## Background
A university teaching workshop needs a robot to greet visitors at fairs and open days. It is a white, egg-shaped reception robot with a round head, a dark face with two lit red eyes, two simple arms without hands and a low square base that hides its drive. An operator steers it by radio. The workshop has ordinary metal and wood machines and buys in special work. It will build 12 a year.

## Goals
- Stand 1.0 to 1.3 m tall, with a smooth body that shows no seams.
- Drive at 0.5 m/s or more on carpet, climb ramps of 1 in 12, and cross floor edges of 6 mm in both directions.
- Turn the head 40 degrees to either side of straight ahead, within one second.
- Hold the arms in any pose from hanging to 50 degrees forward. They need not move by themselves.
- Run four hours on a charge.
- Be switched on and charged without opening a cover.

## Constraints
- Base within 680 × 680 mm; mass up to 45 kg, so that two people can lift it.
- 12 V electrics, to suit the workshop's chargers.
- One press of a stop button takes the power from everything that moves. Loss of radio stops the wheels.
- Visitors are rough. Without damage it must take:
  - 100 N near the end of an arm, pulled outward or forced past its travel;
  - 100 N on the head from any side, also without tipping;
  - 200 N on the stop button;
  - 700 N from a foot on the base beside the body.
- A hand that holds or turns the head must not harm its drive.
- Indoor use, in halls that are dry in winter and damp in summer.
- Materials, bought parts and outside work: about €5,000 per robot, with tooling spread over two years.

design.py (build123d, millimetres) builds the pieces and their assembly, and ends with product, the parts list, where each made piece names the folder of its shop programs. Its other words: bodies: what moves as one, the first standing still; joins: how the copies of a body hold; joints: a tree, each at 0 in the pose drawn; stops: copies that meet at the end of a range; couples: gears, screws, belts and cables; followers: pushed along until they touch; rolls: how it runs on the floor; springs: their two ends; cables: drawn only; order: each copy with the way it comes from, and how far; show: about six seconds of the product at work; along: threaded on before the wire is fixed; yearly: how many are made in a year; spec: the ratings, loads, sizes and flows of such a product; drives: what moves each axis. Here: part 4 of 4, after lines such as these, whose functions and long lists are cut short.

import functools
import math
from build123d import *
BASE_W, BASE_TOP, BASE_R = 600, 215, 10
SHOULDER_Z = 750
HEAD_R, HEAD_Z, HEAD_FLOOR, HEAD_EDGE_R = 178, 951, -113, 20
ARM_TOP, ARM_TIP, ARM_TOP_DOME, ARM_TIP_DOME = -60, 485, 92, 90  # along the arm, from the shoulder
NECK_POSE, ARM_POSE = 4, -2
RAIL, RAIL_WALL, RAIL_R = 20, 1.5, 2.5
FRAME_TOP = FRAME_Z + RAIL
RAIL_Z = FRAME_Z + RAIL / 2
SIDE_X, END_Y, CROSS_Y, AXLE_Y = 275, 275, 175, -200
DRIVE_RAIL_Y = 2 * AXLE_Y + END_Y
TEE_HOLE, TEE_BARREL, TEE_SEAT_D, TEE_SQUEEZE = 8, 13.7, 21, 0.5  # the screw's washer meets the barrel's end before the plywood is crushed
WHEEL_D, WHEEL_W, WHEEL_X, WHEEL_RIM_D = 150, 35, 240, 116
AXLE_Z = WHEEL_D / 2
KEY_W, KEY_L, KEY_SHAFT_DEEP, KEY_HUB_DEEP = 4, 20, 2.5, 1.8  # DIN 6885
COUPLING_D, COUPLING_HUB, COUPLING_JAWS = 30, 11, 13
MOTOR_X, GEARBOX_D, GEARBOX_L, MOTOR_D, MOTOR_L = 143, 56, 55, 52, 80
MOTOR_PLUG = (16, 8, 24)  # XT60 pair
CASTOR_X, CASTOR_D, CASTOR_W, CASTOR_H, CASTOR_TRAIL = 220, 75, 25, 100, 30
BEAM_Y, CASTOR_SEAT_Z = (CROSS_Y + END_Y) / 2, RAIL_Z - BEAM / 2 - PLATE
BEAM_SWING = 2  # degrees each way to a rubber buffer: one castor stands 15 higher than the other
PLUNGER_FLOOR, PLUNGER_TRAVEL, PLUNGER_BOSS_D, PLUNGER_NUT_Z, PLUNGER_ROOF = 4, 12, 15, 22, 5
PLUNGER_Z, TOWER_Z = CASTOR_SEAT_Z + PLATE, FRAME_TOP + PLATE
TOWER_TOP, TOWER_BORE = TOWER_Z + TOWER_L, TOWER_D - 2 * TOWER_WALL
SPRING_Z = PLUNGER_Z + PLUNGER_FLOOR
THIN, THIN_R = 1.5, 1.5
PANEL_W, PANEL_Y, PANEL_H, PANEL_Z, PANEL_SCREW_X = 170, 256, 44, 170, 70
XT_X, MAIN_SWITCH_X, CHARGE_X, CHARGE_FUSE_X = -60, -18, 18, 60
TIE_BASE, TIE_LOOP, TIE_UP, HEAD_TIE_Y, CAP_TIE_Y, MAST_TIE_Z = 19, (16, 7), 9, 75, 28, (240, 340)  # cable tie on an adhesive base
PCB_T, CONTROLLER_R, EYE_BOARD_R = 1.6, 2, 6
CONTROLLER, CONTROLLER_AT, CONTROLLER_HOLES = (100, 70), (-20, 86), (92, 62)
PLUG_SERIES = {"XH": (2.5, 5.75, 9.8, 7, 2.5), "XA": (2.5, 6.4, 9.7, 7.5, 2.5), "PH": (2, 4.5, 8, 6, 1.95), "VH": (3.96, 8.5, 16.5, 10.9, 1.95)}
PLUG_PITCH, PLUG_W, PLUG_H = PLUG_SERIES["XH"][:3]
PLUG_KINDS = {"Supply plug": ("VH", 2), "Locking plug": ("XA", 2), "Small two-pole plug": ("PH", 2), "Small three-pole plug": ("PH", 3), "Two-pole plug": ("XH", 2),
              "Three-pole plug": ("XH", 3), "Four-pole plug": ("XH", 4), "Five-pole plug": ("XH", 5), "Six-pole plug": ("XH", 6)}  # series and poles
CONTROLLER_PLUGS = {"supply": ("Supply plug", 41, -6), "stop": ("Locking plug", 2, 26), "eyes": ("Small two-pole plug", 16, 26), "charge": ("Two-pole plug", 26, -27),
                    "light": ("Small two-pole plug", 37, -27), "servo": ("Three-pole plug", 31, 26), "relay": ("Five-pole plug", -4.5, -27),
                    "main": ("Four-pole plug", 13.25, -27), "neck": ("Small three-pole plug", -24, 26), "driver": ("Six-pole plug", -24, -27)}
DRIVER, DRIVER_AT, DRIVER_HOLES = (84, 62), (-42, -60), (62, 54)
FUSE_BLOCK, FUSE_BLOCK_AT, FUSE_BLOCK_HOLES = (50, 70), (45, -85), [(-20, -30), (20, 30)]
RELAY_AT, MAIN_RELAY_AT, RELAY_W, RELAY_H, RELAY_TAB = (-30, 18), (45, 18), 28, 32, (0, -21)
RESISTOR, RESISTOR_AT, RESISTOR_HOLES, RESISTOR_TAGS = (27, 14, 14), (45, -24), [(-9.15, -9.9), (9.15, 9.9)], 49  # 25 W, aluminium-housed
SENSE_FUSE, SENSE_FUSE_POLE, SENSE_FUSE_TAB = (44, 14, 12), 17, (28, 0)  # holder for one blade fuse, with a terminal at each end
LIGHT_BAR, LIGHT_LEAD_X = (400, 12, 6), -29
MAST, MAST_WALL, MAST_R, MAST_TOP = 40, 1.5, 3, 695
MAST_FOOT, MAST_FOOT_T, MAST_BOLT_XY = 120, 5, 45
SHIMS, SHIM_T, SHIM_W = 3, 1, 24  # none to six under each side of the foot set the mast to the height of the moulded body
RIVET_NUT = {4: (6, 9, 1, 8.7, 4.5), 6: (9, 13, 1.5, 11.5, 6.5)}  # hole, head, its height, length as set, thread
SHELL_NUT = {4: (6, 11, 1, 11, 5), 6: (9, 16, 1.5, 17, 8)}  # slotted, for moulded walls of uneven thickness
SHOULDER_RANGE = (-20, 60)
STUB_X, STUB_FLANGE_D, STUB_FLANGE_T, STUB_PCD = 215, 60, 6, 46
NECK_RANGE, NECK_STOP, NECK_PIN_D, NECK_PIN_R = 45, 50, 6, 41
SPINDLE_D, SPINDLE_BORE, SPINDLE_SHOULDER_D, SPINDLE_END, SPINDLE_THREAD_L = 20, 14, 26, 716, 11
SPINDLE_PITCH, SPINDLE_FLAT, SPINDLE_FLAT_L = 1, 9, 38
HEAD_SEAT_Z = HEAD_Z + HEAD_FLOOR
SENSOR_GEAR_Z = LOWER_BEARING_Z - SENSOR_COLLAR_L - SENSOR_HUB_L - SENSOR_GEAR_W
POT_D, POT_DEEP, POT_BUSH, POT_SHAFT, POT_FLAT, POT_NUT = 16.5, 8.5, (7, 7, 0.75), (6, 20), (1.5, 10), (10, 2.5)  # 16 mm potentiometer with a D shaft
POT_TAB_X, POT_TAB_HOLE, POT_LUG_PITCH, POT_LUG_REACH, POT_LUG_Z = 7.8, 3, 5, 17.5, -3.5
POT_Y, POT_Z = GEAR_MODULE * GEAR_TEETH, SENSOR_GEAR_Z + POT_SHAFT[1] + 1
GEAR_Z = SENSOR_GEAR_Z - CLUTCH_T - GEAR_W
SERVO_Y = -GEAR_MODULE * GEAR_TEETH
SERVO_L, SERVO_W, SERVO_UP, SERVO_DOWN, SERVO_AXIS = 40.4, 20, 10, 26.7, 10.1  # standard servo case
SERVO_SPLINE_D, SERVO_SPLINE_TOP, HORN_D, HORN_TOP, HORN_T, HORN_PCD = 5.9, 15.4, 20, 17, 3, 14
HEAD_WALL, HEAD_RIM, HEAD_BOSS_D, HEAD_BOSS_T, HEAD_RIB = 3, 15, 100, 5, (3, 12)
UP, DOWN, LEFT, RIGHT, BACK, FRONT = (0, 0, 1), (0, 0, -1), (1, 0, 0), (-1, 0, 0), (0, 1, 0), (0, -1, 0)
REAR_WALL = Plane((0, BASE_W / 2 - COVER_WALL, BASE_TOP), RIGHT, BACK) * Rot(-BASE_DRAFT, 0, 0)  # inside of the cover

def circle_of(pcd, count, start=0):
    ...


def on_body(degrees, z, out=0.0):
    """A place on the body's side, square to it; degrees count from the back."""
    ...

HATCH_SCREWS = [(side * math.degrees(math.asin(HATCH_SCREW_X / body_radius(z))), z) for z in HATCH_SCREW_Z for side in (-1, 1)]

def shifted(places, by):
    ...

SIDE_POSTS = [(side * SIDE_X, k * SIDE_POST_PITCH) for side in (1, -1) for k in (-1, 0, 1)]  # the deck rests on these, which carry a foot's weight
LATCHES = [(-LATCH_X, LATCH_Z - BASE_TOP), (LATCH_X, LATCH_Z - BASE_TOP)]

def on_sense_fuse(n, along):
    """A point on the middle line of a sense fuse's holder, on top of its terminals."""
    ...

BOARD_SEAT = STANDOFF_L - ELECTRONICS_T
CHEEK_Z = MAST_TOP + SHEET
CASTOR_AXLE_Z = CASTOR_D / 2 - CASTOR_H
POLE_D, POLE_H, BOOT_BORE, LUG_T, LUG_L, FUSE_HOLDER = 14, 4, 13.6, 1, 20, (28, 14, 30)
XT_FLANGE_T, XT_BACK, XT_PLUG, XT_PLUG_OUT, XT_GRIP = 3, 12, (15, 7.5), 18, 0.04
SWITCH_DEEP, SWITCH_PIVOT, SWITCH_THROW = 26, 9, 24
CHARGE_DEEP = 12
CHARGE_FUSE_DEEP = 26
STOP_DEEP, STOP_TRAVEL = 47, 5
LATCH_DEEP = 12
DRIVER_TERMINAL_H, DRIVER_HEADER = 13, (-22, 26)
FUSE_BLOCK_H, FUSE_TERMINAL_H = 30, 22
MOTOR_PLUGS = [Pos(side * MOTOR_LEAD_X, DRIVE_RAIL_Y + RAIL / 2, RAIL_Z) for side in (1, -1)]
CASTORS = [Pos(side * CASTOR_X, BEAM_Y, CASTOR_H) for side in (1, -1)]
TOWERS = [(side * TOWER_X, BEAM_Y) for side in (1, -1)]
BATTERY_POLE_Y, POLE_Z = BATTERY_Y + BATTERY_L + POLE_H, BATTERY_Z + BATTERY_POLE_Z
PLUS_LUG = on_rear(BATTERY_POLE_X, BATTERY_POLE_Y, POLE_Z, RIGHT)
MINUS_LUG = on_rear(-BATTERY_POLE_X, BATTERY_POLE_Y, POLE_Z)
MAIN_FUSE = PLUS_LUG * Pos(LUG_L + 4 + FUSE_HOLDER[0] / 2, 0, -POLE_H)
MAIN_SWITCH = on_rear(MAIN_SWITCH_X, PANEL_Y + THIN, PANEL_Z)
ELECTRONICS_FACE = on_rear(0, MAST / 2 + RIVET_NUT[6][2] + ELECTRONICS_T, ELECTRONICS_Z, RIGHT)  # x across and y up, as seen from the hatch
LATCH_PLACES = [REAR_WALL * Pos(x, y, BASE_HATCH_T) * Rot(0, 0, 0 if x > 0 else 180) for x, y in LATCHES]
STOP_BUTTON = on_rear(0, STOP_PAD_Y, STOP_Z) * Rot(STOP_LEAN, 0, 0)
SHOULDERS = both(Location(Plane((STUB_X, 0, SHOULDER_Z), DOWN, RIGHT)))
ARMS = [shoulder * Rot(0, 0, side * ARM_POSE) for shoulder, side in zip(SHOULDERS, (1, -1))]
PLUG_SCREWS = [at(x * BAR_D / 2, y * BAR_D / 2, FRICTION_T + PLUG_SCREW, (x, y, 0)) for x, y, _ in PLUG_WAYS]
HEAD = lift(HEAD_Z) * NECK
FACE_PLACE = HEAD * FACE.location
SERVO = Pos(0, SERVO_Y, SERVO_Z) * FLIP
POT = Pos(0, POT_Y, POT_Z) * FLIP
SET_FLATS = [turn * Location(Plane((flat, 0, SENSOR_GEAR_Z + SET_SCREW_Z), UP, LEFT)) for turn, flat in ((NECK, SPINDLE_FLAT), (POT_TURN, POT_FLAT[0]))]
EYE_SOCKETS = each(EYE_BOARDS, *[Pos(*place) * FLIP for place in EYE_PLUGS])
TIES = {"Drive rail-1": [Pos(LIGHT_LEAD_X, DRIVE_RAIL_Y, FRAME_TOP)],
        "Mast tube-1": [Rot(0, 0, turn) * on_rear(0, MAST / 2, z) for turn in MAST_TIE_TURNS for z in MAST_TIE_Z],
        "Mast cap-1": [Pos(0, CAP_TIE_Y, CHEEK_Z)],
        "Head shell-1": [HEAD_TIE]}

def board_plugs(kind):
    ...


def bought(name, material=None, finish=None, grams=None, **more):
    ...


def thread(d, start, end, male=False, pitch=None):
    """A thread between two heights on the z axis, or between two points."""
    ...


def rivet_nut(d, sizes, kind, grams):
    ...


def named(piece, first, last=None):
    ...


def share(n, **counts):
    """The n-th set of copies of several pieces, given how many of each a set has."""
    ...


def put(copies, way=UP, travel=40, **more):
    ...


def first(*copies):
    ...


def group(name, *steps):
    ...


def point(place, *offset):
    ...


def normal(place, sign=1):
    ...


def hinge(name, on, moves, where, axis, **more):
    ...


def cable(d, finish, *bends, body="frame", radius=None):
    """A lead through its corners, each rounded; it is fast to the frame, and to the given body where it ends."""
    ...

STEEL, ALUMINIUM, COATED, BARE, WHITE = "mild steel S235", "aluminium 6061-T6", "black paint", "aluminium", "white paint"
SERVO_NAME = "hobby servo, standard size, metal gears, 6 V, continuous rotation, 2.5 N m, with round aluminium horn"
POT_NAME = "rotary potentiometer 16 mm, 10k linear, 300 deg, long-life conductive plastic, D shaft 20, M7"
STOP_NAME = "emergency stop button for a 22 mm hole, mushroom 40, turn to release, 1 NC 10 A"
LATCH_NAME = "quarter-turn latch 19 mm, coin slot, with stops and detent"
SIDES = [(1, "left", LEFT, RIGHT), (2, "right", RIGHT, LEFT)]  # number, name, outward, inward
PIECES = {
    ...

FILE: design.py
    "Sense fuse": bought("single blade fuse holder with 6.3 tabs and mounting tab, 30 A, fuse 1 A 32 V", "PA6", "black plastic", 9),
    "Brake resistor": bought("wirewound resistor 0.47 ohm 25 W, aluminium-housed", "aluminium", BARE, 14),
    "Underlight": bought("LED light bar 400 mm, blue, 12 V 3 W, self-adhesive", "PC", "#3030ff plastic", 40),
    "Latch housing": bought(LATCH_NAME, "zinc", "white paint", 20, threads=[thread(19, 0, -LATCH_DEEP, True, 1)]),
    "Latch spindle": bought(LATCH_NAME, "zinc", "white paint", 13, threads=[thread(5, -LATCH_DEEP - 2.1, 7.9 - LATCH_DEEP)]),
    "Latch nut": bought("panel nut M19 x 1", "zinc steel", "zinc steel", 3, threads=[thread(19, 0, 3, pitch=1)]),
    "Latch cam": bought("cranked cam 28 mm for a quarter-turn latch, square 8", "zinc steel", "zinc steel", 8),
    "Stop button body": bought(STOP_NAME, "PA6", "yellow plastic", 14, threads=[thread(22, -13, -0.5, True, 1.5)]),
    "Stop button head": bought(STOP_NAME, "PA6", "red plastic", 14),
    "Stop button nut": bought(STOP_NAME, "PA6", "grey plastic", 4, threads=[thread(22, 0, 6, pitch=1.5)]),
    "Stop button contacts": bought(STOP_NAME, "PA6", "grey plastic", 17),
    "Servo case": bought(SERVO_NAME, "PA6-GF30", "black plastic", 58.8),
    "Servo output": bought(SERVO_NAME, "brass", "brass", 1.2, threads=[thread(3, SERVO_SPLINE_TOP, SERVO_SPLINE_TOP - 6)]),
    "Servo horn": bought(SERVO_NAME, "aluminium", BARE, 2.5, threads=[thread(3, (x, y, HORN_TOP), (x, y, HORN_TOP - HORN_T)) for x, y in circle_of(HORN_PCD, 4)]),
    "Potentiometer body": bought(POT_NAME, "zinc steel", "zinc steel", 6.5, threads=[thread(POT_BUSH[0], 1, POT_BUSH[1], True, POT_BUSH[2])]),
    "Potentiometer shaft": bought(POT_NAME, "aluminium", BARE, 1.6),
    "Potentiometer nut": bought("panel nut M7 x 0.75", "brass", "chrome", 0.8, threads=[thread(POT_BUSH[0], 0, POT_NUT[1], pitch=POT_BUSH[2])]),
    "Neck bearing outer ring": bought("BEARING 6004"),
    "Neck bearing inner ring": bought("BEARING 6004"),
    "Neck circlip": bought("bore circlip DIN 472 42 x 1.75, groove 44.5 x 1.85", "spring steel", "blackened steel", 5.4, flexible=True),
    "Spindle nut": bought("self-locking shaft nut M20 x 1, 32 x 6", "steel", "zinc steel", 19, threads=[thread(SPINDLE_D, 0, 6, pitch=SPINDLE_PITCH)]),
    "Disc spring": bought("disc spring DIN 2093 B20, 20 x 10.2 x 0.8, free height 1.35", "spring steel", "blackened steel", 1.5),
    "Clutch spring": bought("crest-to-crest wave spring 28 x 22, free height 9.6, 100 N at 5", "spring steel", "spring steel", 4),
    "Tee nut": bought("drive-in tee nut M6 x 15, steel", "zinc steel", "zinc steel", 4.9, threads=[thread(6, -TEE_BARREL, 1.3)]),
    "Foot washer": bought("large washer ISO 7093 M6, 18 x 1.6", "zinc steel", "zinc steel", 2.8),
    "Cover lock washer": bought("spring lock washer M6, DIN 127 B, 6.1 x 11.8 x 1.6", "zinc steel", "zinc steel", 0.9),
    "Cover washer": bought("thick washer DIN 7349 M6, 17 x 3", "zinc steel", "zinc steel", 4.6),
    "Foot rivet nut": rivet_nut(6, SHELL_NUT, "slotted, for plastics, head 16, grip 0.5-7", 7),
    **{name: rivet_nut(4, SHELL_NUT, "slotted, for plastics, head 11, grip 0.5-4.5", 2.4) for name in ("Hatch rivet nut", "Arm rivet nut")},
    "Panel rivet nut": rivet_nut(4, RIVET_NUT, "flat head, sheet 0.5-3", 1.4),
    "Mast rivet nut": rivet_nut(6, RIVET_NUT, "flat head, sheet 0.5-3", 4.3),
    # Screws without a lock nut or lock washer go into metal threads with medium thread locker; those of the hatch and the poles go in dry
    **{name: bought(size) for size, names in {
        "ISO4762 M3x6": ["Horn screw"], "ISO4762 M3x12": ["Gear screw"], "ISO4762 M5x10": ["Motor screw"], "ISO4762 M5x12": ["Head screw"],
        "ISO4762 M6x12": ["Bar screw"], "ISO4762 M6x16": ["Tray bolt", "Cover screw"], "ISO4762 M6x20": ["Bracket bolt", "Drive screw"],
        "ISO4762 M6x50": ["Plunger screw"], "ISO4762 M8x45": ["Mast bolt"], "ISO4017 M8x35": ["Rear castor bolt"],
        "ISO7380 M3x6": ["Guard screw"], "ISO7380 M3x8": ["Board screw"], "ISO7380 M3x10": ["Socket screw"], "ISO7380 M4x8": ["Plug screw"],
        "ISO7380 M4x10": ["Insert screw"], "ISO7380 M4x12": ["Panel screw"], "ISO7380 M4x16": ["Hatch screw"], "ISO7380 M5x8": ["Cam screw", "Pole screw"],
        "ISO7380 M5x10": ["Cheek screw"], "ISO7380 M5x12": ["Housing screw"], "ISO7380 M6x16": ["Electronics screw"], "ISO7380 M6x35": ["Foot screw"],
        "ISO10642 M4x16": ["Arm screw"], "ISO10642 M5x10": ["Stub screw"], "ISO10642 M6x45": ["Block bolt"],
        "ISO4026 M3x8": ["Set screw"], "ISO4032 M3": ["Set nut"],
        "ISO4026 M4x4": ["Ring screw"], "ISO4026 M4x6": ["Hub screw"], "TAPPING 2.9x9.5": ["Servo screw", "Eye screw"],
        "ISO10511 M3": ["Socket nut"], "ISO7040 M6": ["Block nut", "Bracket nut", "Buffer nut", "Plunger nut"],
        "ISO7040 M8": ["Castor nut", "Mast nut"], "ISO7040 M10": ["Friction nut"], "ISO7089 M5": ["Head washer"],
        "ISO2338 8x12": ["Arm stop pin"], "ISO2338 6x16": ["Neck stop pin"], "DIN6799 8": ["Pivot clip"],
        "CLINCH M3": ["Clinch nut"], "STANDOFF M3x10": ["Board standoff"], "STANDOFF M6x16": ["Guide pin"],
        "INSERT M4x6": ["Bracket insert"], "MAGNET 8x3": ["Head magnet", "Mask magnet"]}.items() for name in names},
}

TIE_CARRIERS = {f"Cable tie-{n}": carrier for n, carrier in enumerate([carrier for carrier, places in TIES.items() for _ in places], 1)}
TIES_ON = {carrier: [tie for tie, on in TIE_CARRIERS.items() if on == carrier] for carrier in TIES}
BODIES = {
    "frame": ["Side rail-1"],
    "head": [*TIES_ON["Head shell-1"], "Neck spindle-1", "Neck stop pin-1", "Inner spacer-1", "Neck gear-1", "Spindle nut-1", "Head shell-1", "Visor-1", "Face mask-1",
             *share(1, Sensor_gear=1, Set_nut=1, Set_screw=1, Clutch_washer=2, Clutch_spring=1),
             *share(1, Neck_bearing_inner_ring=2, Head_washer=4, Head_screw=4, Head_magnet=6, Mask_magnet=6, Eye_diffuser=2, Eye_board=2, Eye_screw=4, Eye_plug=4)],
    "servo gear": share(1, Servo_output=1, Servo_horn=1, Horn_screw=1, Servo_gear=1, Gear_screw=4),
    "potentiometer gear": ["Potentiometer shaft-1", "Potentiometer gear-1", "Set nut-2", "Set screw-2"],
    "rear axle": share(1, Axle_beam=1, Pivot_boss=1, Pivot_bush=2, Castor_seat=2, Castor_spacer=8, Castor_plate=2, Rear_castor_bolt=8, Castor_nut=8),
    "stop button": ["Stop button head-1"],
    "main switch": ["Main switch lever-1"],
    "base hatch": ["Base hatch-1", *share(1, Latch_housing=2, Latch_nut=2)],
}
JOINTS = [
    hinge("neck", "frame", "head", (0, 0, HEAD_SEAT_Z), UP, range=[-NECK_RANGE - NECK_POSE, NECK_RANGE - NECK_POSE]),
    hinge("neck servo", "frame", "servo gear", (0, SERVO_Y, GEAR_Z), UP),
    hinge("neck sensor", "frame", "potentiometer gear", (0, POT_Y, SENSOR_GEAR_Z), UP),
    hinge("rear axle", "frame", "rear axle", (0, BEAM_Y, RAIL_Z), FRONT, range=[-BEAM_SWING, BEAM_SWING]),
    {"name": "stop button", "type": "slide", "on": "frame", "moves": "stop button", "at": point(STOP_BUTTON, 0, 0, 0), "axis": normal(STOP_BUTTON, -1),
     "range": [0, STOP_TRAVEL], "holds_by": ["Stop button body-1", "Stop button head-1"]},
    hinge("main switch", "frame", "main switch", point(MAIN_SWITCH, 0, 0, SWITCH_PIVOT), UP, range=[0, SWITCH_THROW], holds_by=["Main switch-1", "Main switch lever-1"]),
    {"name": "base hatch", "type": "slide", "on": "frame", "moves": "base hatch", "at": point(REAR_WALL, 0, LATCHES[0][1], 0),
     "axis": normal(REAR_WALL), "range": [0, 60], "comes_out": True, "after": {"left latch": 90, "right latch": 90}},
]
STOPS, FOLLOWERS, SPRINGS = [], [], []
for n, side, out, inward in SIDES:
    BODIES[f"{side} wheel"] = share(n, Axle=1, Wheel_key=1, Wheel=1, Tyre=1, Wheel_spacer=2, Pillow_block_ring=2, Ring_screw=2, Coupling_hub=2,
                                    Coupling_spider=1, Hub_key=2, Hub_screw=2, Gearmotor_shaft=1)
    BODIES[f"{side} fork"], BODIES[f"{side} castor"] = [f"Castor fork-{n}"], [f"Castor wheel-{n}"]
    BODIES[f"{side} arm"] = share(n, Arm=1, Arm_rivet_nut=4, Arm_plate=1, Arm_screw=4, Stub_shaft=1, Stub_screw=4, Arm_stop_pin=1, Keyed_washer=1,
                                  Disc_spring=3, Friction_nut=1)
    BODIES[f"{side} plunger"] = share(n, Spring_plunger=1, Plunger_nut=1, Plunger_screw=1, Axle_spring=1)
    BODIES[f"{side} latch"] = share(n, Latch_spindle=1, Latch_cam=1, Cam_screw=1)
    JOINTS += [
        hinge(f"{side} wheel", "frame", f"{side} wheel", (out[0] * WHEEL_X, AXLE_Y, AXLE_Z), LEFT),
        hinge(f"{side} swivel", "rear axle", f"{side} fork", point(CASTORS[n - 1], 0, 0, 0), UP),
        hinge(f"{side} castor", f"{side} fork", f"{side} castor", point(CASTORS[n - 1], 0, CASTOR_TRAIL, CASTOR_AXLE_Z), LEFT),
        {"name": f"{side} plunger", "type": "slide", "on": "frame", "moves": f"{side} plunger", "at": [*TOWERS[n - 1], TOWER_Z], "axis": list(UP),
         "range": [0, PLUNGER_TRAVEL]},
        hinge(f"{side} shoulder", "frame", f"{side} arm", (out[0] * STUB_X, 0, SHOULDER_Z), RIGHT, range=[end - ARM_POSE for end in SHOULDER_RANGE],
              holds_by=[f"Friction washer-{2 * n - 1}", f"Stub shaft-{n}"]),
        hinge(f"{side} latch", "base hatch", f"{side} latch", point(LATCH_PLACES[n - 1], 0, 0, 0), normal(REAR_WALL, out[0]), range=[0, 90],
              holds_by=[f"Latch housing-{n}", f"Latch spindle-{n}"]),
    ]
    STOPS += [{"joint": f"{side} shoulder", "at": end - ARM_POSE, "between": [f"Arm stop pin-{n}", f"Shoulder plug-{n}"]} for end in SHOULDER_RANGE]
    STOPS.append({"joint": "rear axle", "at": out[0] * BEAM_SWING, "between": [f"Castor seat-{n}", f"Axle buffer-{n}"]})
    STOPS += [{"joint": f"{side} plunger", "at": end, "between": [f"{piece}-{n}", f"Post cap-{len(SIDE_POSTS) + n}"]}
              for end, piece in ((0, "Plunger screw"), (PLUNGER_TRAVEL, "Spring plunger"))]
    FOLLOWERS.append({"joint": f"{side} plunger", "between": [f"Spring plunger-{n}", f"Castor seat-{n}"], "toward": -1})
    SPRINGS.append({"copy": f"Axle spring-{n}", "from": ["frame", [*TOWERS[n - 1], TOWER_TOP]], "to": [f"{side} plunger", [*TOWERS[n - 1], SPRING_Z]]})


def joined(how, copies, *others):
    return [[a, b, how] for a in ([copies] if isinstance(copies, str) else copies) for b in others]


def paired(how, piece, other, count):
    return [[a, b, how] for a, b in zip(named(piece, 1, count), named(other, 1, count))]


def welded_to(piece, *rails):
    return [[f"{piece}-{n}", rail_copy, "weld"] for n, rail_copy in enumerate(rails, 1)]


POST_RAILS = ["Drive rail-2"] * 2 + ["End rail-1"] * 2
CONTROLLER_SOCKETS = share(1, **{kind: len(board_plugs(kind)) for kind in PLUG_KINDS})
JOINS = [
    *joined("weld", share(1, Drive_rail=2, Cross_rail=1, End_rail=1), *named("Side rail", 1, 2)),
    *joined("weld", named("Mast rail", 1, 2), "Drive rail-1", "Cross rail-1"),
    *joined("weld", named("Bridge plate", 1, 2), "Cross rail-1", "End rail-1"),
    *welded_to("Cover post", *POST_RAILS, *["Side rail-1"] * 3, *["Side rail-2"] * 3), *paired("weld", "Deck lug", "Cover post", 4),
    *welded_to("Post cap", *named("Cover post", 5, 10), *named("Spring tower", 1, 2)), *paired("weld", "Spring tower", "Bridge plate", 2),
    *welded_to("Pivot sleeve", "Cross rail-1", "End rail-1"),
    *welded_to("Tapped sleeve", "Drive rail-2", "Drive rail-1", *["Side rail-1"] * 2, "Drive rail-1", "Drive rail-2", *["Side rail-2"] * 2,
               *["Cross rail-1"] * 2, *["End rail-1"] * 2),
    *joined("weld", share(1, Pivot_boss=1, Castor_seat=2), "Axle beam-1"),
    *joined("weld", share(1, Mast_sleeve=4)[1::2], "Mast rail-1"), *joined("weld", share(1, Mast_sleeve=4)[::2], "Mast rail-2"),
    *joined("weld", "Mast tube-1", "Mast foot-1", "Mast cap-1"), *joined("weld", named("Mast cheek", 1, 2), "Mast cap-1"),
    *paired("weld", "Shoulder socket", "Mast cheek", 2),
    *paired("press", "Shoulder bush", "Shoulder plug", 2), *joined("press", "Neck stop pin-1", "Neck spindle-1"),
    *joined("press", named("Pole boot", 1, 2), "Battery-1"),
    *joined("press", named("Pivot bush", 1, 2), "Pivot boss-1"),
    *joined("press", share(1, Board_standoff=8, Clinch_nut=8), "Electronics panel-1"), *joined("press", named("Guide pin", 1, 4), "Top plate-1"),  # clinched
    *joined("press", named("Bracket insert", 1, 2), "Servo bracket-1"), *joined("press", named("Bracket insert", 3, 4), "Potentiometer bracket-1"),  # melted in
    *joined("press", named("Tee nut", 1, 4), "Deck-1"),  # driven in by its prongs
    *joined("press", "Battery plug-1", "Battery socket-1"),  # held by its sprung contacts and pulled by hand
    *joined("crimp", share(1, Foot_rivet_nut=6, Hatch_rivet_nut=6), "Body shell-1"),
    *joined("crimp", named("Panel rivet nut", 1, 2), "End rail-1"), *joined("crimp", named("Mast rivet nut", 1, 2), "Mast tube-1"),
    *joined("crimp", named("Arm rivet nut", 1, 4), "Arm-1"), *joined("crimp", named("Arm rivet nut", 5, 8), "Arm-2"),
    *joined("glue", ["Deck-1", "Hatch frame-1"], "Base cover-1"),  # elastic adhesive: ABS grows more than wood and aluminium, and its formed wall is uneven
    *joined("glue", "Felt ring-1", "Top plate-1"), *paired("glue", "Arm stop pin", "Stub shaft", 2),
    *joined("glue", "Underlight-1", "Drive rail-2"), *joined("glue", "Main fuse-1", "Battery-1"), *[[*pair, "glue"] for pair in TIE_CARRIERS.items()],  # foam tape
    *joined("glue", named("Motor plug", 1, 2), "Drive rail-1"),  # only the socket is taped on; its plug is drawn as one with it
    *joined("glue", share(1, Visor=1, Eye_diffuser=2, Mask_magnet=6), "Face mask-1"), *joined("glue", named("Head magnet", 1, 6), "Head shell-1"),
    *paired("magnet", "Mask magnet", "Head magnet", 6),
    *joined("solder", CONTROLLER_SOCKETS, "Controller board-1"),  # only the header is soldered; its plug is drawn as one with it
    *joined("solder", named("Eye plug", 1, 2), "Eye board-1"), *joined("solder", named("Eye plug", 3, 4), "Eye board-2"),

    *joined("tie", "Battery strap-1", "Battery-1", "Battery tray-1"), *joined("tie", "Battery loop-1", "Battery-1"),  # closed by hook and loop
]


def drive_steps(n, side, out, inward):
    """One drive, built on its plate: the piloted gearmotor slides into the coupling, and its bracket is bolted where the coupling runs free."""
    inner, outer = 2 * n - 1, 2 * n
    return [
        group(f"{side} wheel set", first(f"Axle-{n}"), put(f"Wheel key-{n}"), put([f"Wheel-{n}", f"Tyre-{n}"], out, 70),
              put(f"Wheel spacer-{inner}", inward, 50), put(f"Wheel spacer-{outer}", out),
              put([f"Pillow block-{inner}", f"Pillow block ring-{inner}"], inward, 45), put([f"Pillow block-{outer}", f"Pillow block ring-{outer}"], out),
              put(share(n, Ring_screw=2), DOWN, 10), {"put": [f"Hub key-{inner}"], "path": [[0, 0, KEY_W], [inward[0] * 25, 0, 0]]},
              put(f"Coupling hub-{inner}", inward, 20), put(f"Hub screw-{inner}", UP, 15), put(f"Coupling spider-{n}", inward, 20)),
        group(f"{side} motor", first(f"Gearmotor-{n}", f"Gearmotor shaft-{n}"), put(f"Motor bracket-{n}", out), put(share(n, Motor_screw=4), out, 20),
              put(f"Hub key-{outer}", UP, 10), put(f"Coupling hub-{outer}", out, 20), put(f"Hub screw-{outer}", UP, 15)),
        group(f"{side} drive", first(f"Drive plate-{n}"), put(share(n, Bearing_packer=2), DOWN), put(f"@{side} wheel set", DOWN, 100),
              put(share(n, Block_bolt=4), UP, 50), put(share(n, Block_nut=4), DOWN),
              {"put": [f"@{side} motor"], "path": [[inward[0] * (COUPLING_JAWS + 2), 0, 0], [0, 0, -100]]},
              put(share(n, Bracket_bolt=2), DOWN), put(share(n, Bracket_nut=2)), put(f"Coupling guard-{n}", DOWN, 70), put(share(n, Guard_screw=2), DOWN)),
        put(f"@{side} drive", DOWN, 100), put(share(n, Drive_screw=4), DOWN),
    ]


def castor_steps(n):
    """The nuts go in from the side, past the fork."""
    return [put(share(n, Castor_spacer=4), DOWN), put(share(n, Castor_plate=1, Castor_fork=1, Castor_wheel=1), DOWN), put(share(n, Rear_castor_bolt=4)),
            *[{"put": share(n, Castor_nut=4)[k::2], "path": [[0, 0, -14], [side * 45, 0, 0]]} for k, side in enumerate((-1, 1))]]


def arm_steps(n, side, out, inward):
    """The friction stack is set on the bench; the arm then slides through the shell into the mast."""
    inner, outer = 2 * n, 2 * n - 1
    return [
        group(f"{side} plug", first(f"Shoulder plug-{n}"), put(f"Shoulder bush-{n}", out)),
        group(f"{side} shell", first(f"Arm-{n}"), put(share(n, Arm_rivet_nut=4), inward, 15)),
        group(f"{side} arm", first(f"Stub shaft-{n}"), put(f"Arm stop pin-{n}", inward, 15), put(f"Arm plate-{n}", out), put(share(n, Stub_screw=4), out, 15),
              *[put(copy, inward, 55) for copy in (f"Friction washer-{outer}", f"@{side} plug", f"Friction washer-{inner}", f"Keyed washer-{n}",
                                                   *share(n, Disc_spring=3), f"Friction nut-{n}", f"Shoulder bar-{n}")],
              *[put(copy, normal(SHOULDERS[n - 1] * place), 10) for copy, place in zip(share(n, Plug_screw=4), PLUG_SCREWS)],
              put(f"@{side} shell", out), put(share(n, Arm_screw=4), inward, 20)),
        put(f"@{side} arm", out, 180), put(share(n, Bar_screw=2), BACK, 200),
    ]


def latch_steps(n):
    return [put(share(n, Latch_housing=1, Latch_spindle=1), WALL_OUT),
            *[{"put": [f"{piece}-{n}"], "path": [[30 * v for v in WALL_IN], [0, 0, -150]]} for piece in ("Latch nut", "Latch cam", "Cam screw")]]


WALL_OUT, WALL_IN, FACE_OUT, FACE_IN = (normal(place, sign) for place in (REAR_WALL, FACE_PLACE) for sign in (1, -1))
ORDER = [
    first("Cross rail-1"), put(share(1, Mast_rail=2), FRONT), put("Drive rail-1", FRONT), put("Side rail-1", LEFT), put("Side rail-2", RIGHT),
    put(["Drive rail-2", "End rail-1"]), put(share(1, Tapped_sleeve=12, Mast_sleeve=4)), put(share(1, Pivot_sleeve=2), BACK),
    put(share(1, Bridge_plate=2, Cover_post=10)), put(share(1, Spring_tower=2)), put(share(1, Deck_lug=4, Post_cap=8)),
    put(share(1, Panel_rivet_nut=2)), put(TIES_ON["Drive rail-1"]), put(share(1, Motor_plug=2), BACK), put("Underlight-1", FRONT),
    *[step for side in SIDES for step in drive_steps(*side)],
    group("rear axle", first("Axle beam-1"), put("Pivot boss-1", BACK, 60), put(share(1, Castor_seat=2), DOWN), put("Pivot bush-1", FRONT), put("Pivot bush-2", BACK),
          *castor_steps(1), *castor_steps(2)),
    put(share(1, Axle_buffer=2), DOWN), put(share(1, Buffer_nut=2)),
    *[group(f"{side} plunger", first(f"Spring plunger-{n}"), put(f"Plunger nut-{n}", DOWN)) for n, side, _, _ in SIDES],
    put(share(1, Axle_spring=2), DOWN, 60), put("@left plunger", DOWN, 60), put("@right plunger", DOWN, 60), put(share(1, Plunger_screw=2), UP, 55),
    put("@rear axle", DOWN, 60), put("Pivot pin-1", BACK, 140), put("Pivot clip-1", UP, 25),
    group("mast", first("Mast foot-1"), put("Mast tube-1"), put("Mast cap-1"), put(share(1, Mast_cheek=2)), put("Shoulder socket-1", LEFT),
          put("Shoulder socket-2", RIGHT), put(share(1, Mast_rivet_nut=2), BACK), put(TIES_ON["Mast cap-1"], UP, 140),
          *[put(TIES_ON["Mast tube-1"][2 * k:2 * k + 2], way) for k, way in enumerate((BACK, RIGHT, FRONT))]),
    *[put(share(n, Mast_shim=2)) for n in range(1, SHIMS + 1)], put("@mast"), put(share(1, Mast_bolt=4), UP, 50), put(share(1, Mast_nut=4), DOWN, 120),
    put("Battery tray-1", DOWN), put(share(1, Tray_bolt=4), DOWN),
    group("switch panel", first("Switch panel-1"), put("Battery socket-1", BACK), put(share(1, Socket_screw=2), BACK, 15), put(share(1, Socket_nut=2), FRONT),
          put(["Main switch-1", "Main switch lever-1"], FRONT), put("Main switch nut-1", BACK), put("Charge socket-1", FRONT), put("Charge socket nut-1", BACK),
          put("Charge fuse-1", BACK), put("Charge fuse nut-1", FRONT)),
    put("@switch panel"), put(share(1, Panel_screw=2)),
    group("controller", first("Controller board-1"), put(CONTROLLER_SOCKETS, BACK)),
    group("electronics", first("Electronics panel-1"), put(share(1, Board_standoff=8, Clinch_nut=8), FRONT), put("@controller", BACK),
          put(share(1, Motor_driver=1, Fuse_block=1, Drive_relay=1, Main_relay=1, Sense_fuse=2, Brake_resistor=1), BACK), put(share(1, Board_screw=16), BACK, 50)),
    put("@electronics", BACK), put(share(1, Electronics_screw=2), BACK, 50),
    group("battery", first("Battery-1"), put(share(1, Main_fuse=1, Ring_lug=2), BACK), put(share(1, Pole_screw=2), BACK), put(share(1, Pole_boot=2), BACK),
          {"put": ["Battery loop-1"], "in_place": "tied"}),
    put("@battery", BACK, 230), {"put": ["Battery strap-1"], "in_place": "tied"}, put("Battery plug-1", BACK, 60),
    group("deck", first("Deck-1"), put(share(1, Tee_nut=4))),
    group("body", first("Body shell-1"), put(share(1, Foot_rivet_nut=6), DOWN),
          *[put(copy, normal(on_body(*place))) for copy, place in zip(share(1, Hatch_rivet_nut=6), HATCH_SCREWS)]),
    group("shells", first("Base cover-1"), put("@deck", DOWN, 200), put("Hatch frame-1", WALL_IN), put("@body"), put(share(1, Foot_washer=6), DOWN),
          put(share(1, Foot_screw=6), DOWN), put("Base hatch-1", WALL_OUT), *[step for n in (1, 2) for step in latch_steps(n)]),
    put("@shells", UP, 860), *[put(share(1, **{piece: 4}), DOWN, 190) for piece in ("Cover washer", "Cover lock washer", "Cover screw")],
    *[step for side in SIDES for step in arm_steps(*side)],
    group("spindle", first("Neck spindle-1"), put("Neck stop pin-1")),
    group("servo", first("Servo bracket-1"), put(share(1, Bracket_insert=2)), put(["Servo case-1", "Servo output-1", "Servo horn-1"], FRONT),
          put(share(1, Servo_screw=4), DOWN), put("Horn screw-1", DOWN), put("Servo gear-1", DOWN), put(share(1, Gear_screw=4), DOWN)),
    *[group(name, first(gear), put(f"Set nut-{n}", UP, 15)) for n, name, gear in ((1, "sensor gear", "Sensor gear-1"), (2, "potentiometer gear", "Potentiometer gear-1"))],
    group("potentiometer", first("Potentiometer bracket-1"), put(share(2, Bracket_insert=2)),
          {"put": ["Potentiometer body-1", "Potentiometer shaft-1"], "path": [[0, 0, POT_SHAFT[1] + 2], [0, 40, 0]]}, put("Potentiometer nut-1", DOWN, 25),
          put("@potentiometer gear", DOWN), put("Set screw-2", normal(SET_FLATS[1]), 15)),
    group("top plate", first("Top plate-1"), put(share(1, Guide_pin=4)), put("Felt ring-1")),
    group("neck", first("Neck housing-1"), put(share(1, Neck_bearing_outer_ring=1, Neck_bearing_inner_ring=1), UP, 75), put(["Outer spacer-1", "Inner spacer-1"], UP, 60),
          put(share(2, Neck_bearing_outer_ring=1, Neck_bearing_inner_ring=1)), put("Neck circlip-1"), put("@top plate"), put(share(1, Housing_screw=4)),
          put("@servo", DOWN, 95), put("@potentiometer", DOWN, 85), put(share(1, Insert_screw=4)), put("@spindle", UP, 125),
          put("@sensor gear", DOWN, 50), put("Set screw-1", normal(SET_FLATS[0]), 15),
          *[put(copy, DOWN) for copy in ("Clutch washer-1", "Neck gear-1", "Clutch washer-2", "Clutch spring-1", "Spindle nut-1")]),
    put("@neck", UP, 125), put(share(1, Cheek_screw=4)),
    group("head", first("Head shell-1"), put(share(1, Head_magnet=6), FACE_OUT, 10),
          {"put": TIES_ON["Head shell-1"], "path": [[0, 0, 150], [0, -250, 0]]}),
    put("@head"), *[{"put": copies, "path": [[0, 0, 150], [0, -250, 0]]} for copies in (share(1, Head_washer=4), share(1, Head_screw=4))],
    *[group(f"{side} eye", first(f"Eye board-{n}"), put(share(n, Eye_plug=2), FACE_IN)) for n, side in ((1, "right"), (2, "left"))],
    group("face", first("Face mask-1"), put(share(1, Mask_magnet=6), FACE_IN, 10), put(share(1, Eye_diffuser=2), FACE_OUT), put("Visor-1", FACE_OUT, 100),
          put("@right eye", FACE_IN), put("@left eye", FACE_IN), put(share(1, Eye_screw=4), FACE_IN)),
    put("@face", FACE_OUT, 150),
    group("body hatch", first("Body hatch-1"), put(["Stop button body-1", "Stop button head-1"], normal(STOP_BUTTON)), put("Stop button nut-1", normal(STOP_BUTTON, -1)),
          put("Stop button contacts-1", normal(STOP_BUTTON, -1))),
    put("@body hatch", BACK, 80), *[put(copy, normal(on_body(*place))) for copy, place in zip(share(1, Hatch_screw=6), HATCH_SCREWS)],
]

# Ways of the leads
PLUG_TOP, DRIVER_TOP = BOARD_SEAT + PCB_T + PLUG_H, BOARD_SEAT + DRIVER_TERMINAL_H  # heights over the electronics panel
LANE, LOW, MIDDLE, BETWEEN, HIGH, OVER_CAP = 30, 36, 46, 51, 56, 34  # and the levels at which leads run there
RISER, OVER_Z, FAN_OUT_Z, SERVO_LEAD_X, SERVO_LEAD_Z, POT_LEAD_Y = MAST / 2 + TIE_UP, FRAME_TOP + TIE_UP, CHEEK_Z + TIE_UP, 36, 720, 90
LEAVE_Z, GATHER_Y, REAR_LOOP_Y, REAR_RISE_Z = (370, 415), (120, 180), 291, 140  # where leads leave the mast, gather behind it, and rise behind the battery
LEAD_PITCH, MOTOR_PITCH, POLE_PITCH, TERMINAL_PITCH, STOP_TERMINALS = 5, 3.5, 4, 8, 24
STOP_LOOP, HEAD_LOOP = ((95, 140), 540), (40, 110)  # slack to take off the hatch and the face with their plugs in
(DRIVER_X, DRIVER_Y), (FUSE_X, FUSE_Y), (RELAY_X, RELAY_Y), (MAIN_X, MAIN_Y) = DRIVER_AT, FUSE_BLOCK_AT, RELAY_AT, MAIN_RELAY_AT
FUSE_WAYS = [(FUSE_X + x, FUSE_Y + FUSE_BLOCK[1] / 2 - 5, FUSE_TERMINAL_H) for x in (-15, -5, 5, 12)]  # minus twice, drives, logic
DRIVER_SUPPLY = [(DRIVER_X + side * TERMINAL_PITCH, DRIVER_Y + DRIVER[0] / 2 - 5, DRIVER_TOP) for side in (-1, 1)]
LINK_CONTACT, BUS_CONTACT = (MAIN_X - 8, MAIN_Y, RELAY_H), (RELAY_X - 8, RELAY_Y - 8, RELAY_H)  # outputs of the main relay and the drive relay
RESISTOR_ENDS = [(RESISTOR_AT[0] + side * (RESISTOR_TAGS / 2 - 2), RESISTOR_AT[1], RESISTOR[2] / 2 + 1) for side in (-1, 1)]
XT_REAR, XT_FRONT, XT_PLUS_X, XT_MINUS_X = PANEL_Y + THIN + XT_PLUG_OUT, PANEL_Y + THIN - XT_BACK, XT_X + POLE_PITCH, XT_X - POLE_PITCH
SWITCH_Y, SWITCH_IN_X, SWITCH_OUT_X = PANEL_Y + THIN - SWITCH_DEEP, MAIN_SWITCH_X - 8, MAIN_SWITCH_X + 8
CHARGE_Y, CHARGE_FUSE_Y, PANEL_LOOP = PANEL_Y - CHARGE_DEEP, PANEL_Y + THIN - CHARGE_FUSE_DEEP, 20


def on_panel(*places):
    return [Vector(point(ELECTRONICS_FACE, *place)) for place in places]


def plug_at(name):
    kind, x, y = CONTROLLER_PLUGS[name]
    height = PLUG_SERIES[PLUG_KINDS[kind][0]][2]
    return *shifted([(x, y)], CONTROLLER_AT)[0], BOARD_SEAT + PCB_T + height


def from_plug(name, level):
    """The first two corners of a lead that leaves a plug of the controller."""
    return on_panel(plug_at(name), (*plug_at(name)[:2], level))


def hop(d, finish, start, end, level):
    """A lead between two terminals on the electronics panel."""
    return cable(d, finish, *on_panel(start, (*start[:2], level), (*end[:2], level), end))


def sense_tap(n, contact, plug):
    """From a relay's contact to its fuse in the rail's own wire, and only behind the fuse in a thin one, to the last pole of the relay's plug."""
    (x, y, top), poles = plug_at(plug), PLUG_KINDS[CONTROLLER_PLUGS[plug][0]][1]
    return [hop(4, "red rubber", contact, on_sense_fuse(n, -SENSE_FUSE_POLE), BETWEEN),
            hop(2, "yellow rubber", on_sense_fuse(n, SENSE_FUSE_POLE), (x + (poles - 1) * PLUG_PITCH / 2, y, top), BETWEEN)]


def down_the_back(top, x, panel_x, panel_y):
    """From under the electronics down the mast's back, and over the battery to the switch panel."""
    return ((top.X, top.Y, LEAVE_Z[1]), (x, RISER, LEAVE_Z[0]), (x, RISER, PANEL_Z), (x, GATHER_Y[0], PANEL_Z), (panel_x, GATHER_Y[1], PANEL_Z),
            (panel_x, panel_y, PANEL_Z))


def power_lead(side, x, finish, *terminal):
    top, = on_panel((FUSE_X + side * TERMINAL_PITCH, FUSE_Y - FUSE_BLOCK[1] / 2, FUSE_TERMINAL_H / 2))
    return cable(4.5, finish, top, *down_the_back(top, x, *terminal))


def battery_lead(start, side, finish):
    x, socket_x = side * POLE_PITCH, XT_X + side * POLE_PITCH
    return cable(4.5, finish, start, (x, start[1], POLE_Z), (x, REAR_LOOP_Y, POLE_Z), (socket_x, REAR_LOOP_Y, REAR_RISE_Z), (socket_x, REAR_LOOP_Y, PANEL_Z),
                 (socket_x, XT_REAR, PANEL_Z))


def motor_leads(side, plug):
    """From a gearmotor to its plug, and on up the mast's front and round it to the driver."""
    low, high = (Vector(point(plug, 0, MOTOR_PLUG[1] / 2, end * MOTOR_PLUG[2] / 2)) for end in (-1, 1))
    top, = on_panel((DRIVER_X - side * TERMINAL_PITCH, DRIVER_Y - DRIVER[0] / 2, (BOARD_SEAT + DRIVER_TOP) / 2))
    x = side * MOTOR_PITCH
    return [cable(6, "black rubber", (low.X, AXLE_Y + MOTOR_D / 2 + 5, AXLE_Z), (low.X, low.Y, AXLE_Z), low),
            cable(6, "black rubber", high, (high.X, high.Y, PANEL_Z), (x, -RISER, PANEL_Z), (x, -RISER, LEAVE_Z[0] - x), (top.X, -RISER, LEAVE_Z[1]),
                  (top.X, top.Y, LEAVE_Z[1]), top)]


def light_lead():
    plug, lane = from_plug("light", LANE)
    bar_y = -END_Y - (RAIL + LIGHT_BAR[2]) / 2
    way = [(lane.Y, LEAVE_Z[1] + 15), (0, LEAVE_Z[1]), (0, PANEL_Z), (-MAST_FOOT / 2, PANEL_Z), (DRIVE_RAIL_Y + RAIL, OVER_Z), (bar_y, OVER_Z),
           (bar_y, RAIL_Z + LIGHT_BAR[1] / 2)]
    return cable(3.5, "grey rubber", plug, lane, (lane.X, lane.Y, LEAVE_Z[1] + 35), *[(LIGHT_LEAD_X, y, z) for y, z in way])


def stop_wire(side):
    """One of two wires that run side by side from their plug to the stop button's terminals."""
    (near, far), low = STOP_LOOP
    plug = on_panel(plug_at("stop"))[0]
    ends = [point(STOP_BUTTON, 0, side * STOP_TERMINALS / 2, -STOP_DEEP - before) for before in (25, 0)]
    way = (plug, (plug.X, near, plug.Z), (plug.X, near, low), (0, far, low), *ends)
    return cable(2, "yellow rubber", *[Vector(*corner) + (side * PLUG_PITCH / 2, 0, 0) for corner in way], radius=11)


def servo_lead():
    plug, loop = from_plug("servo", OVER_CAP)
    return cable(3.5, "grey rubber", plug, loop, (loop.X, loop.Y, SERVO_LEAD_Z), (SERVO_LEAD_X, MAST / 2, SERVO_LEAD_Z), (SERVO_LEAD_X, SERVO_Y, SERVO_LEAD_Z),
                 point(SERVO, SERVO_LEAD_X, 0, 4 - SERVO_DOWN), point(SERVO, SERVO_AXIS, 0, 4 - SERVO_DOWN))


def potentiometer_lead():
    plug, lugs = on_panel(plug_at("neck"))[0], Vector(point(POT, 0, -POT_LUG_REACH, POT_LUG_Z))
    return cable(3.5, "grey rubber", plug, (plug.X, POT_LEAD_Y, plug.Z), (plug.X, POT_LEAD_Y, lugs.Z), (lugs.X, POT_LEAD_Y, lugs.Z), lugs)


def eye_lead():
    (near, far), floor, socket = HEAD_LOOP, HEAD_FLOOR + HEAD_WALL + TIE_UP, EYE_SOCKETS[2]
    loop = [(0, floor + near), (near, floor + near), (near, floor), (far, floor), (far, HEAD_R / 2), (near, HEAD_R / 2), (near, floor + 2 * near)]
    plug, turn = from_plug("eyes", OVER_CAP)
    return cable(3.5, "grey rubber", plug, turn, (turn.X, turn.Y, FAN_OUT_Z), (0, 0, FAN_OUT_Z), *[point(HEAD, 0, y, z) for y, z in loop],
                 point(socket, 0, 0, 5 * PLUG_H), point(socket, 0, 0, PLUG_H), body="head")


def eye_link():
    ends = [EYE_SOCKETS[1], EYE_SOCKETS[3]]
    return cable(3.5, "grey rubber", point(ends[0], 0, 0, PLUG_H), *[point(end, 0, 0, 3 * PLUG_H) for end in ends], point(ends[1], 0, 0, PLUG_H), body="head")


# Rails: 12 V, 22 A peak from the 18 Ah battery through the 40 A main fuse, XT60 plug and main switch to the fuse block (6 mm2);
#   drives 12 V, 30 A fuse, through the main relay and the drive relay in series to the dual driver (4 mm2); logic 12 V, 3 A fuse, to the controller
#   (0.75 mm2), which makes 3.3 V, 1 A from it for the ESP32 and its gamepad radio; armed 12 V, 2 A, from the logic rail through the stop button.
# Stop button: its NC contact, on two wires with a locking plug, is the only feed of the armed rail, and so of both relay coils and of the servo's 6 V, 3 A.
#   Pressed, it takes the power from all three drives; eyes and logic stay on.
# Relays: each coil has a transistor and a two-core lead. The drive relay closes first, and the driver's capacitors charge through 22 ohms from the armed rail;
#   the main relay closes on the last 1.5 V. A tap senses each relay's output, and the controller doesn't arm if a contact has welded or a tap's fuse is open.
#   Each tap runs in 4 mm2 to its own 1 A fuse beside the relay, and from there in 0.5 mm2 to a 3 A plug and a 1.2 track; the main relay's carries the precharge, 0.55 A.
#   At rest the drive relay lays the 0.47 ohm resistor across the driver: the motors brake with 13 A, without power too, and the capacitors empty with 27 A.
#   The controller lets both drop when the radio is lost or the battery falls to 11 V. There is no parking brake: the robot is parked on a level floor.
# Left and right gearmotor, 5 A rated, limited to 10 A: driver channels A and B, 2 x 2.5 mm2 each, with a plug beside the motor;
#   PWM and direction by a six-core lead. The driver brakes by shorting the motor. There are no encoders.
# Neck servo, which turns on and on at the speed that its pulse sets, 2.5 A stall: its own 300 lead, plugged into the controller behind the hatch.
# Neck potentiometer, 3.3 V: three cores to an analogue input. The controller closes the head's position loop on it, so there is no homing run and the
#   servo never drives the head onto a stop. It halts the servo when the head is held for a second, or the reading leaves its range.
# Eyes, 2 x 60 mA: a transistor, two cores up the spindle with a plug at each end, and a link between the boards. Underlight, 0.25 A: a transistor, two cores.
# Charge socket, 2 A: its plus goes through a 3.15 A fuse to the battery's side of the main switch, so it charges while switched off;
#   two cores to the controller carry its minus, and the third contact, which blocks driving while a charger is plugged in.
CABLES = [
    cable(4.5, "red rubber", point(PLUS_LUG, LUG_L, 0, 3.5), point(MAIN_FUSE, -FUSE_HOLDER[0] / 2, 0, POLE_H + 3.5)),
    battery_lead(point(MAIN_FUSE, FUSE_HOLDER[0] / 2, 0, POLE_H + 3.5), 1, "red rubber"),
    battery_lead(point(MINUS_LUG, LUG_L, 0, 3.5), -1, "black rubber"),
    cable(4.5, "red rubber", (XT_PLUS_X, XT_FRONT, PANEL_Z), *[(x, SWITCH_Y - PANEL_LOOP, PANEL_Z) for x in (XT_PLUS_X, SWITCH_IN_X)], (SWITCH_IN_X, SWITCH_Y, PANEL_Z)),
    power_lead(-1, 0, "red rubber", SWITCH_OUT_X, SWITCH_Y),
    power_lead(1, -LEAD_PITCH, "black rubber", XT_MINUS_X, XT_FRONT),
    hop(4, "red rubber", FUSE_WAYS[2], (MAIN_X + 5, MAIN_Y - 8, RELAY_H), MIDDLE),
    hop(4, "red rubber", LINK_CONTACT, (RELAY_X + 8, RELAY_Y, RELAY_H), MIDDLE),
    hop(4, "red rubber", BUS_CONTACT, DRIVER_SUPPLY[0], MIDDLE),
    hop(4, "black rubber", FUSE_WAYS[0], DRIVER_SUPPLY[1], LOW),
    hop(4, "black rubber", (RELAY_X + 8, RELAY_Y - 8, RELAY_H), RESISTOR_ENDS[0], MIDDLE),
    hop(4, "black rubber", RESISTOR_ENDS[1], FUSE_WAYS[1], LOW),
    *motor_leads(1, MOTOR_PLUGS[0]),
    *motor_leads(-1, MOTOR_PLUGS[1]),
    hop(3.5, "grey rubber", plug_at("supply"), FUSE_WAYS[3], HIGH),
    hop(4, "grey rubber", plug_at("driver"), (DRIVER_X + DRIVER_HEADER[1], DRIVER_Y - DRIVER_HEADER[0], PLUG_TOP), HIGH),
    hop(3.5, "grey rubber", plug_at("relay"), (RELAY_X + 8, RELAY_Y + 8, RELAY_H), MIDDLE),
    hop(3.5, "grey rubber", plug_at("main"), (MAIN_X + 5, MAIN_Y + 8, RELAY_H), MIDDLE),
    *sense_tap(0, BUS_CONTACT, "relay"),
    *sense_tap(1, LINK_CONTACT, "main"),
    cable(3.5, "grey rubber", *from_plug("charge", LANE), *down_the_back(from_plug("charge", LANE)[1], LEAD_PITCH, CHARGE_X - 2.5, CHARGE_Y)),
    cable(2.5, "red rubber", (CHARGE_X + 2.5, CHARGE_Y, PANEL_Z), *[(x, CHARGE_FUSE_Y - PANEL_LOOP, PANEL_Z) for x in (CHARGE_X + 2.5, CHARGE_FUSE_X)],
          (CHARGE_FUSE_X, CHARGE_FUSE_Y, PANEL_Z)),
    cable(2.5, "red rubber", (CHARGE_FUSE_X, SWITCH_Y + 2, PANEL_Z + 5), *[(x, SWITCH_Y + 2, PANEL_Z + PANEL_LOOP) for x in (CHARGE_FUSE_X, SWITCH_IN_X)],
          (SWITCH_IN_X, SWITCH_Y + 2, PANEL_Z + 3)),
    light_lead(),
    stop_wire(-1),
    stop_wire(1),
    servo_lead(),
    potentiometer_lead(),
    eye_lead(),
    eye_link(),
]

product = {
    "name": "Reception robot",
    "yearly": 12,
    "pieces": PIECES,
    "bodies": BODIES,
    "joins": JOINS,
    "joints": JOINTS,
    "stops": STOPS,
    "followers": FOLLOWERS,
    "springs": SPRINGS,
    "couples": [{"follows": "neck servo", "drive": "neck", "ratio": -1, "between": ["Servo gear-1", "Neck gear-1"]},
                {"follows": "neck sensor", "drive": "neck", "ratio": -1, "between": ["Potentiometer gear-1", "Sensor gear-1"]}],
    "rolls": {"along": list(FRONT), "wheels": [[f"{side} {wheel}", f"{tread}-{n}"] for wheel, tread in (("wheel", "Tyre"), ("castor", "Castor wheel")) for n, side, _, _ in SIDES]},
    "drives": [*[{"joint": f"{side} wheel", "by": [f"Gearmotor-{n}", f"Gearmotor shaft-{n}"], "rated": 4, "peak": 8, "speed": 456} for n, side, _, _ in SIDES],
               # Servo and gears give up to 1.8; the peak at the head is the least at which the clutch slips
               {"joint": "neck", "by": ["Servo case-1", "Servo output-1"], "rated": 0.6, "peak": 0.8, "speed": 60}],
    "cables": CABLES,
    "order": ORDER,
    "show": [{"light": True, "move": {"roll": 400}, "seconds": 1.5},
             {"move": {"neck": 40, "right shoulder": 60}, "seconds": 1.2},
             {"move": {"neck": -48, "right shoulder": 0, "left shoulder": 60}, "seconds": 1.6},
             {"move": {"neck": 0, "left shoulder": 0, "roll": 0}, "seconds": 1.7}],
    "spec": {"size": [None, None, HEAD_Z + HEAD_R], "grams": 39000, "volts": 12, "run_hours": 4,
             # A visitor pulls an arm out or forces it against its stop, pushes the head, strikes the stop button, or steps on the base.
             # These rate its strength. With its wheels chocked, a wheel lifts from 74 to 99 N on the head (69 with the castors swung round),
             # and it tips from 85 to 99 N (75): the stance is as wide as the cover allows
             "loads": [{"on": "Arm-1", "newtons": 100, "way": list(LEFT), "at": point(ARMS[0], ARM_TIP - 55, 0, 0)},
                       {"joint": "right shoulder", "newton_metres": 43},
                       {"on": "Head shell-1", "newtons": 100, "way": list(FRONT), "at": [0, HEAD_R, HEAD_Z]},
                       {"on": "Stop button head-1", "newtons": 200, "way": normal(STOP_BUTTON, -1)},
                       {"on": "Base cover-1", "newtons": 700, "way": list(DOWN), "at": [WHEEL_X, 0, BASE_TOP]}]},
}
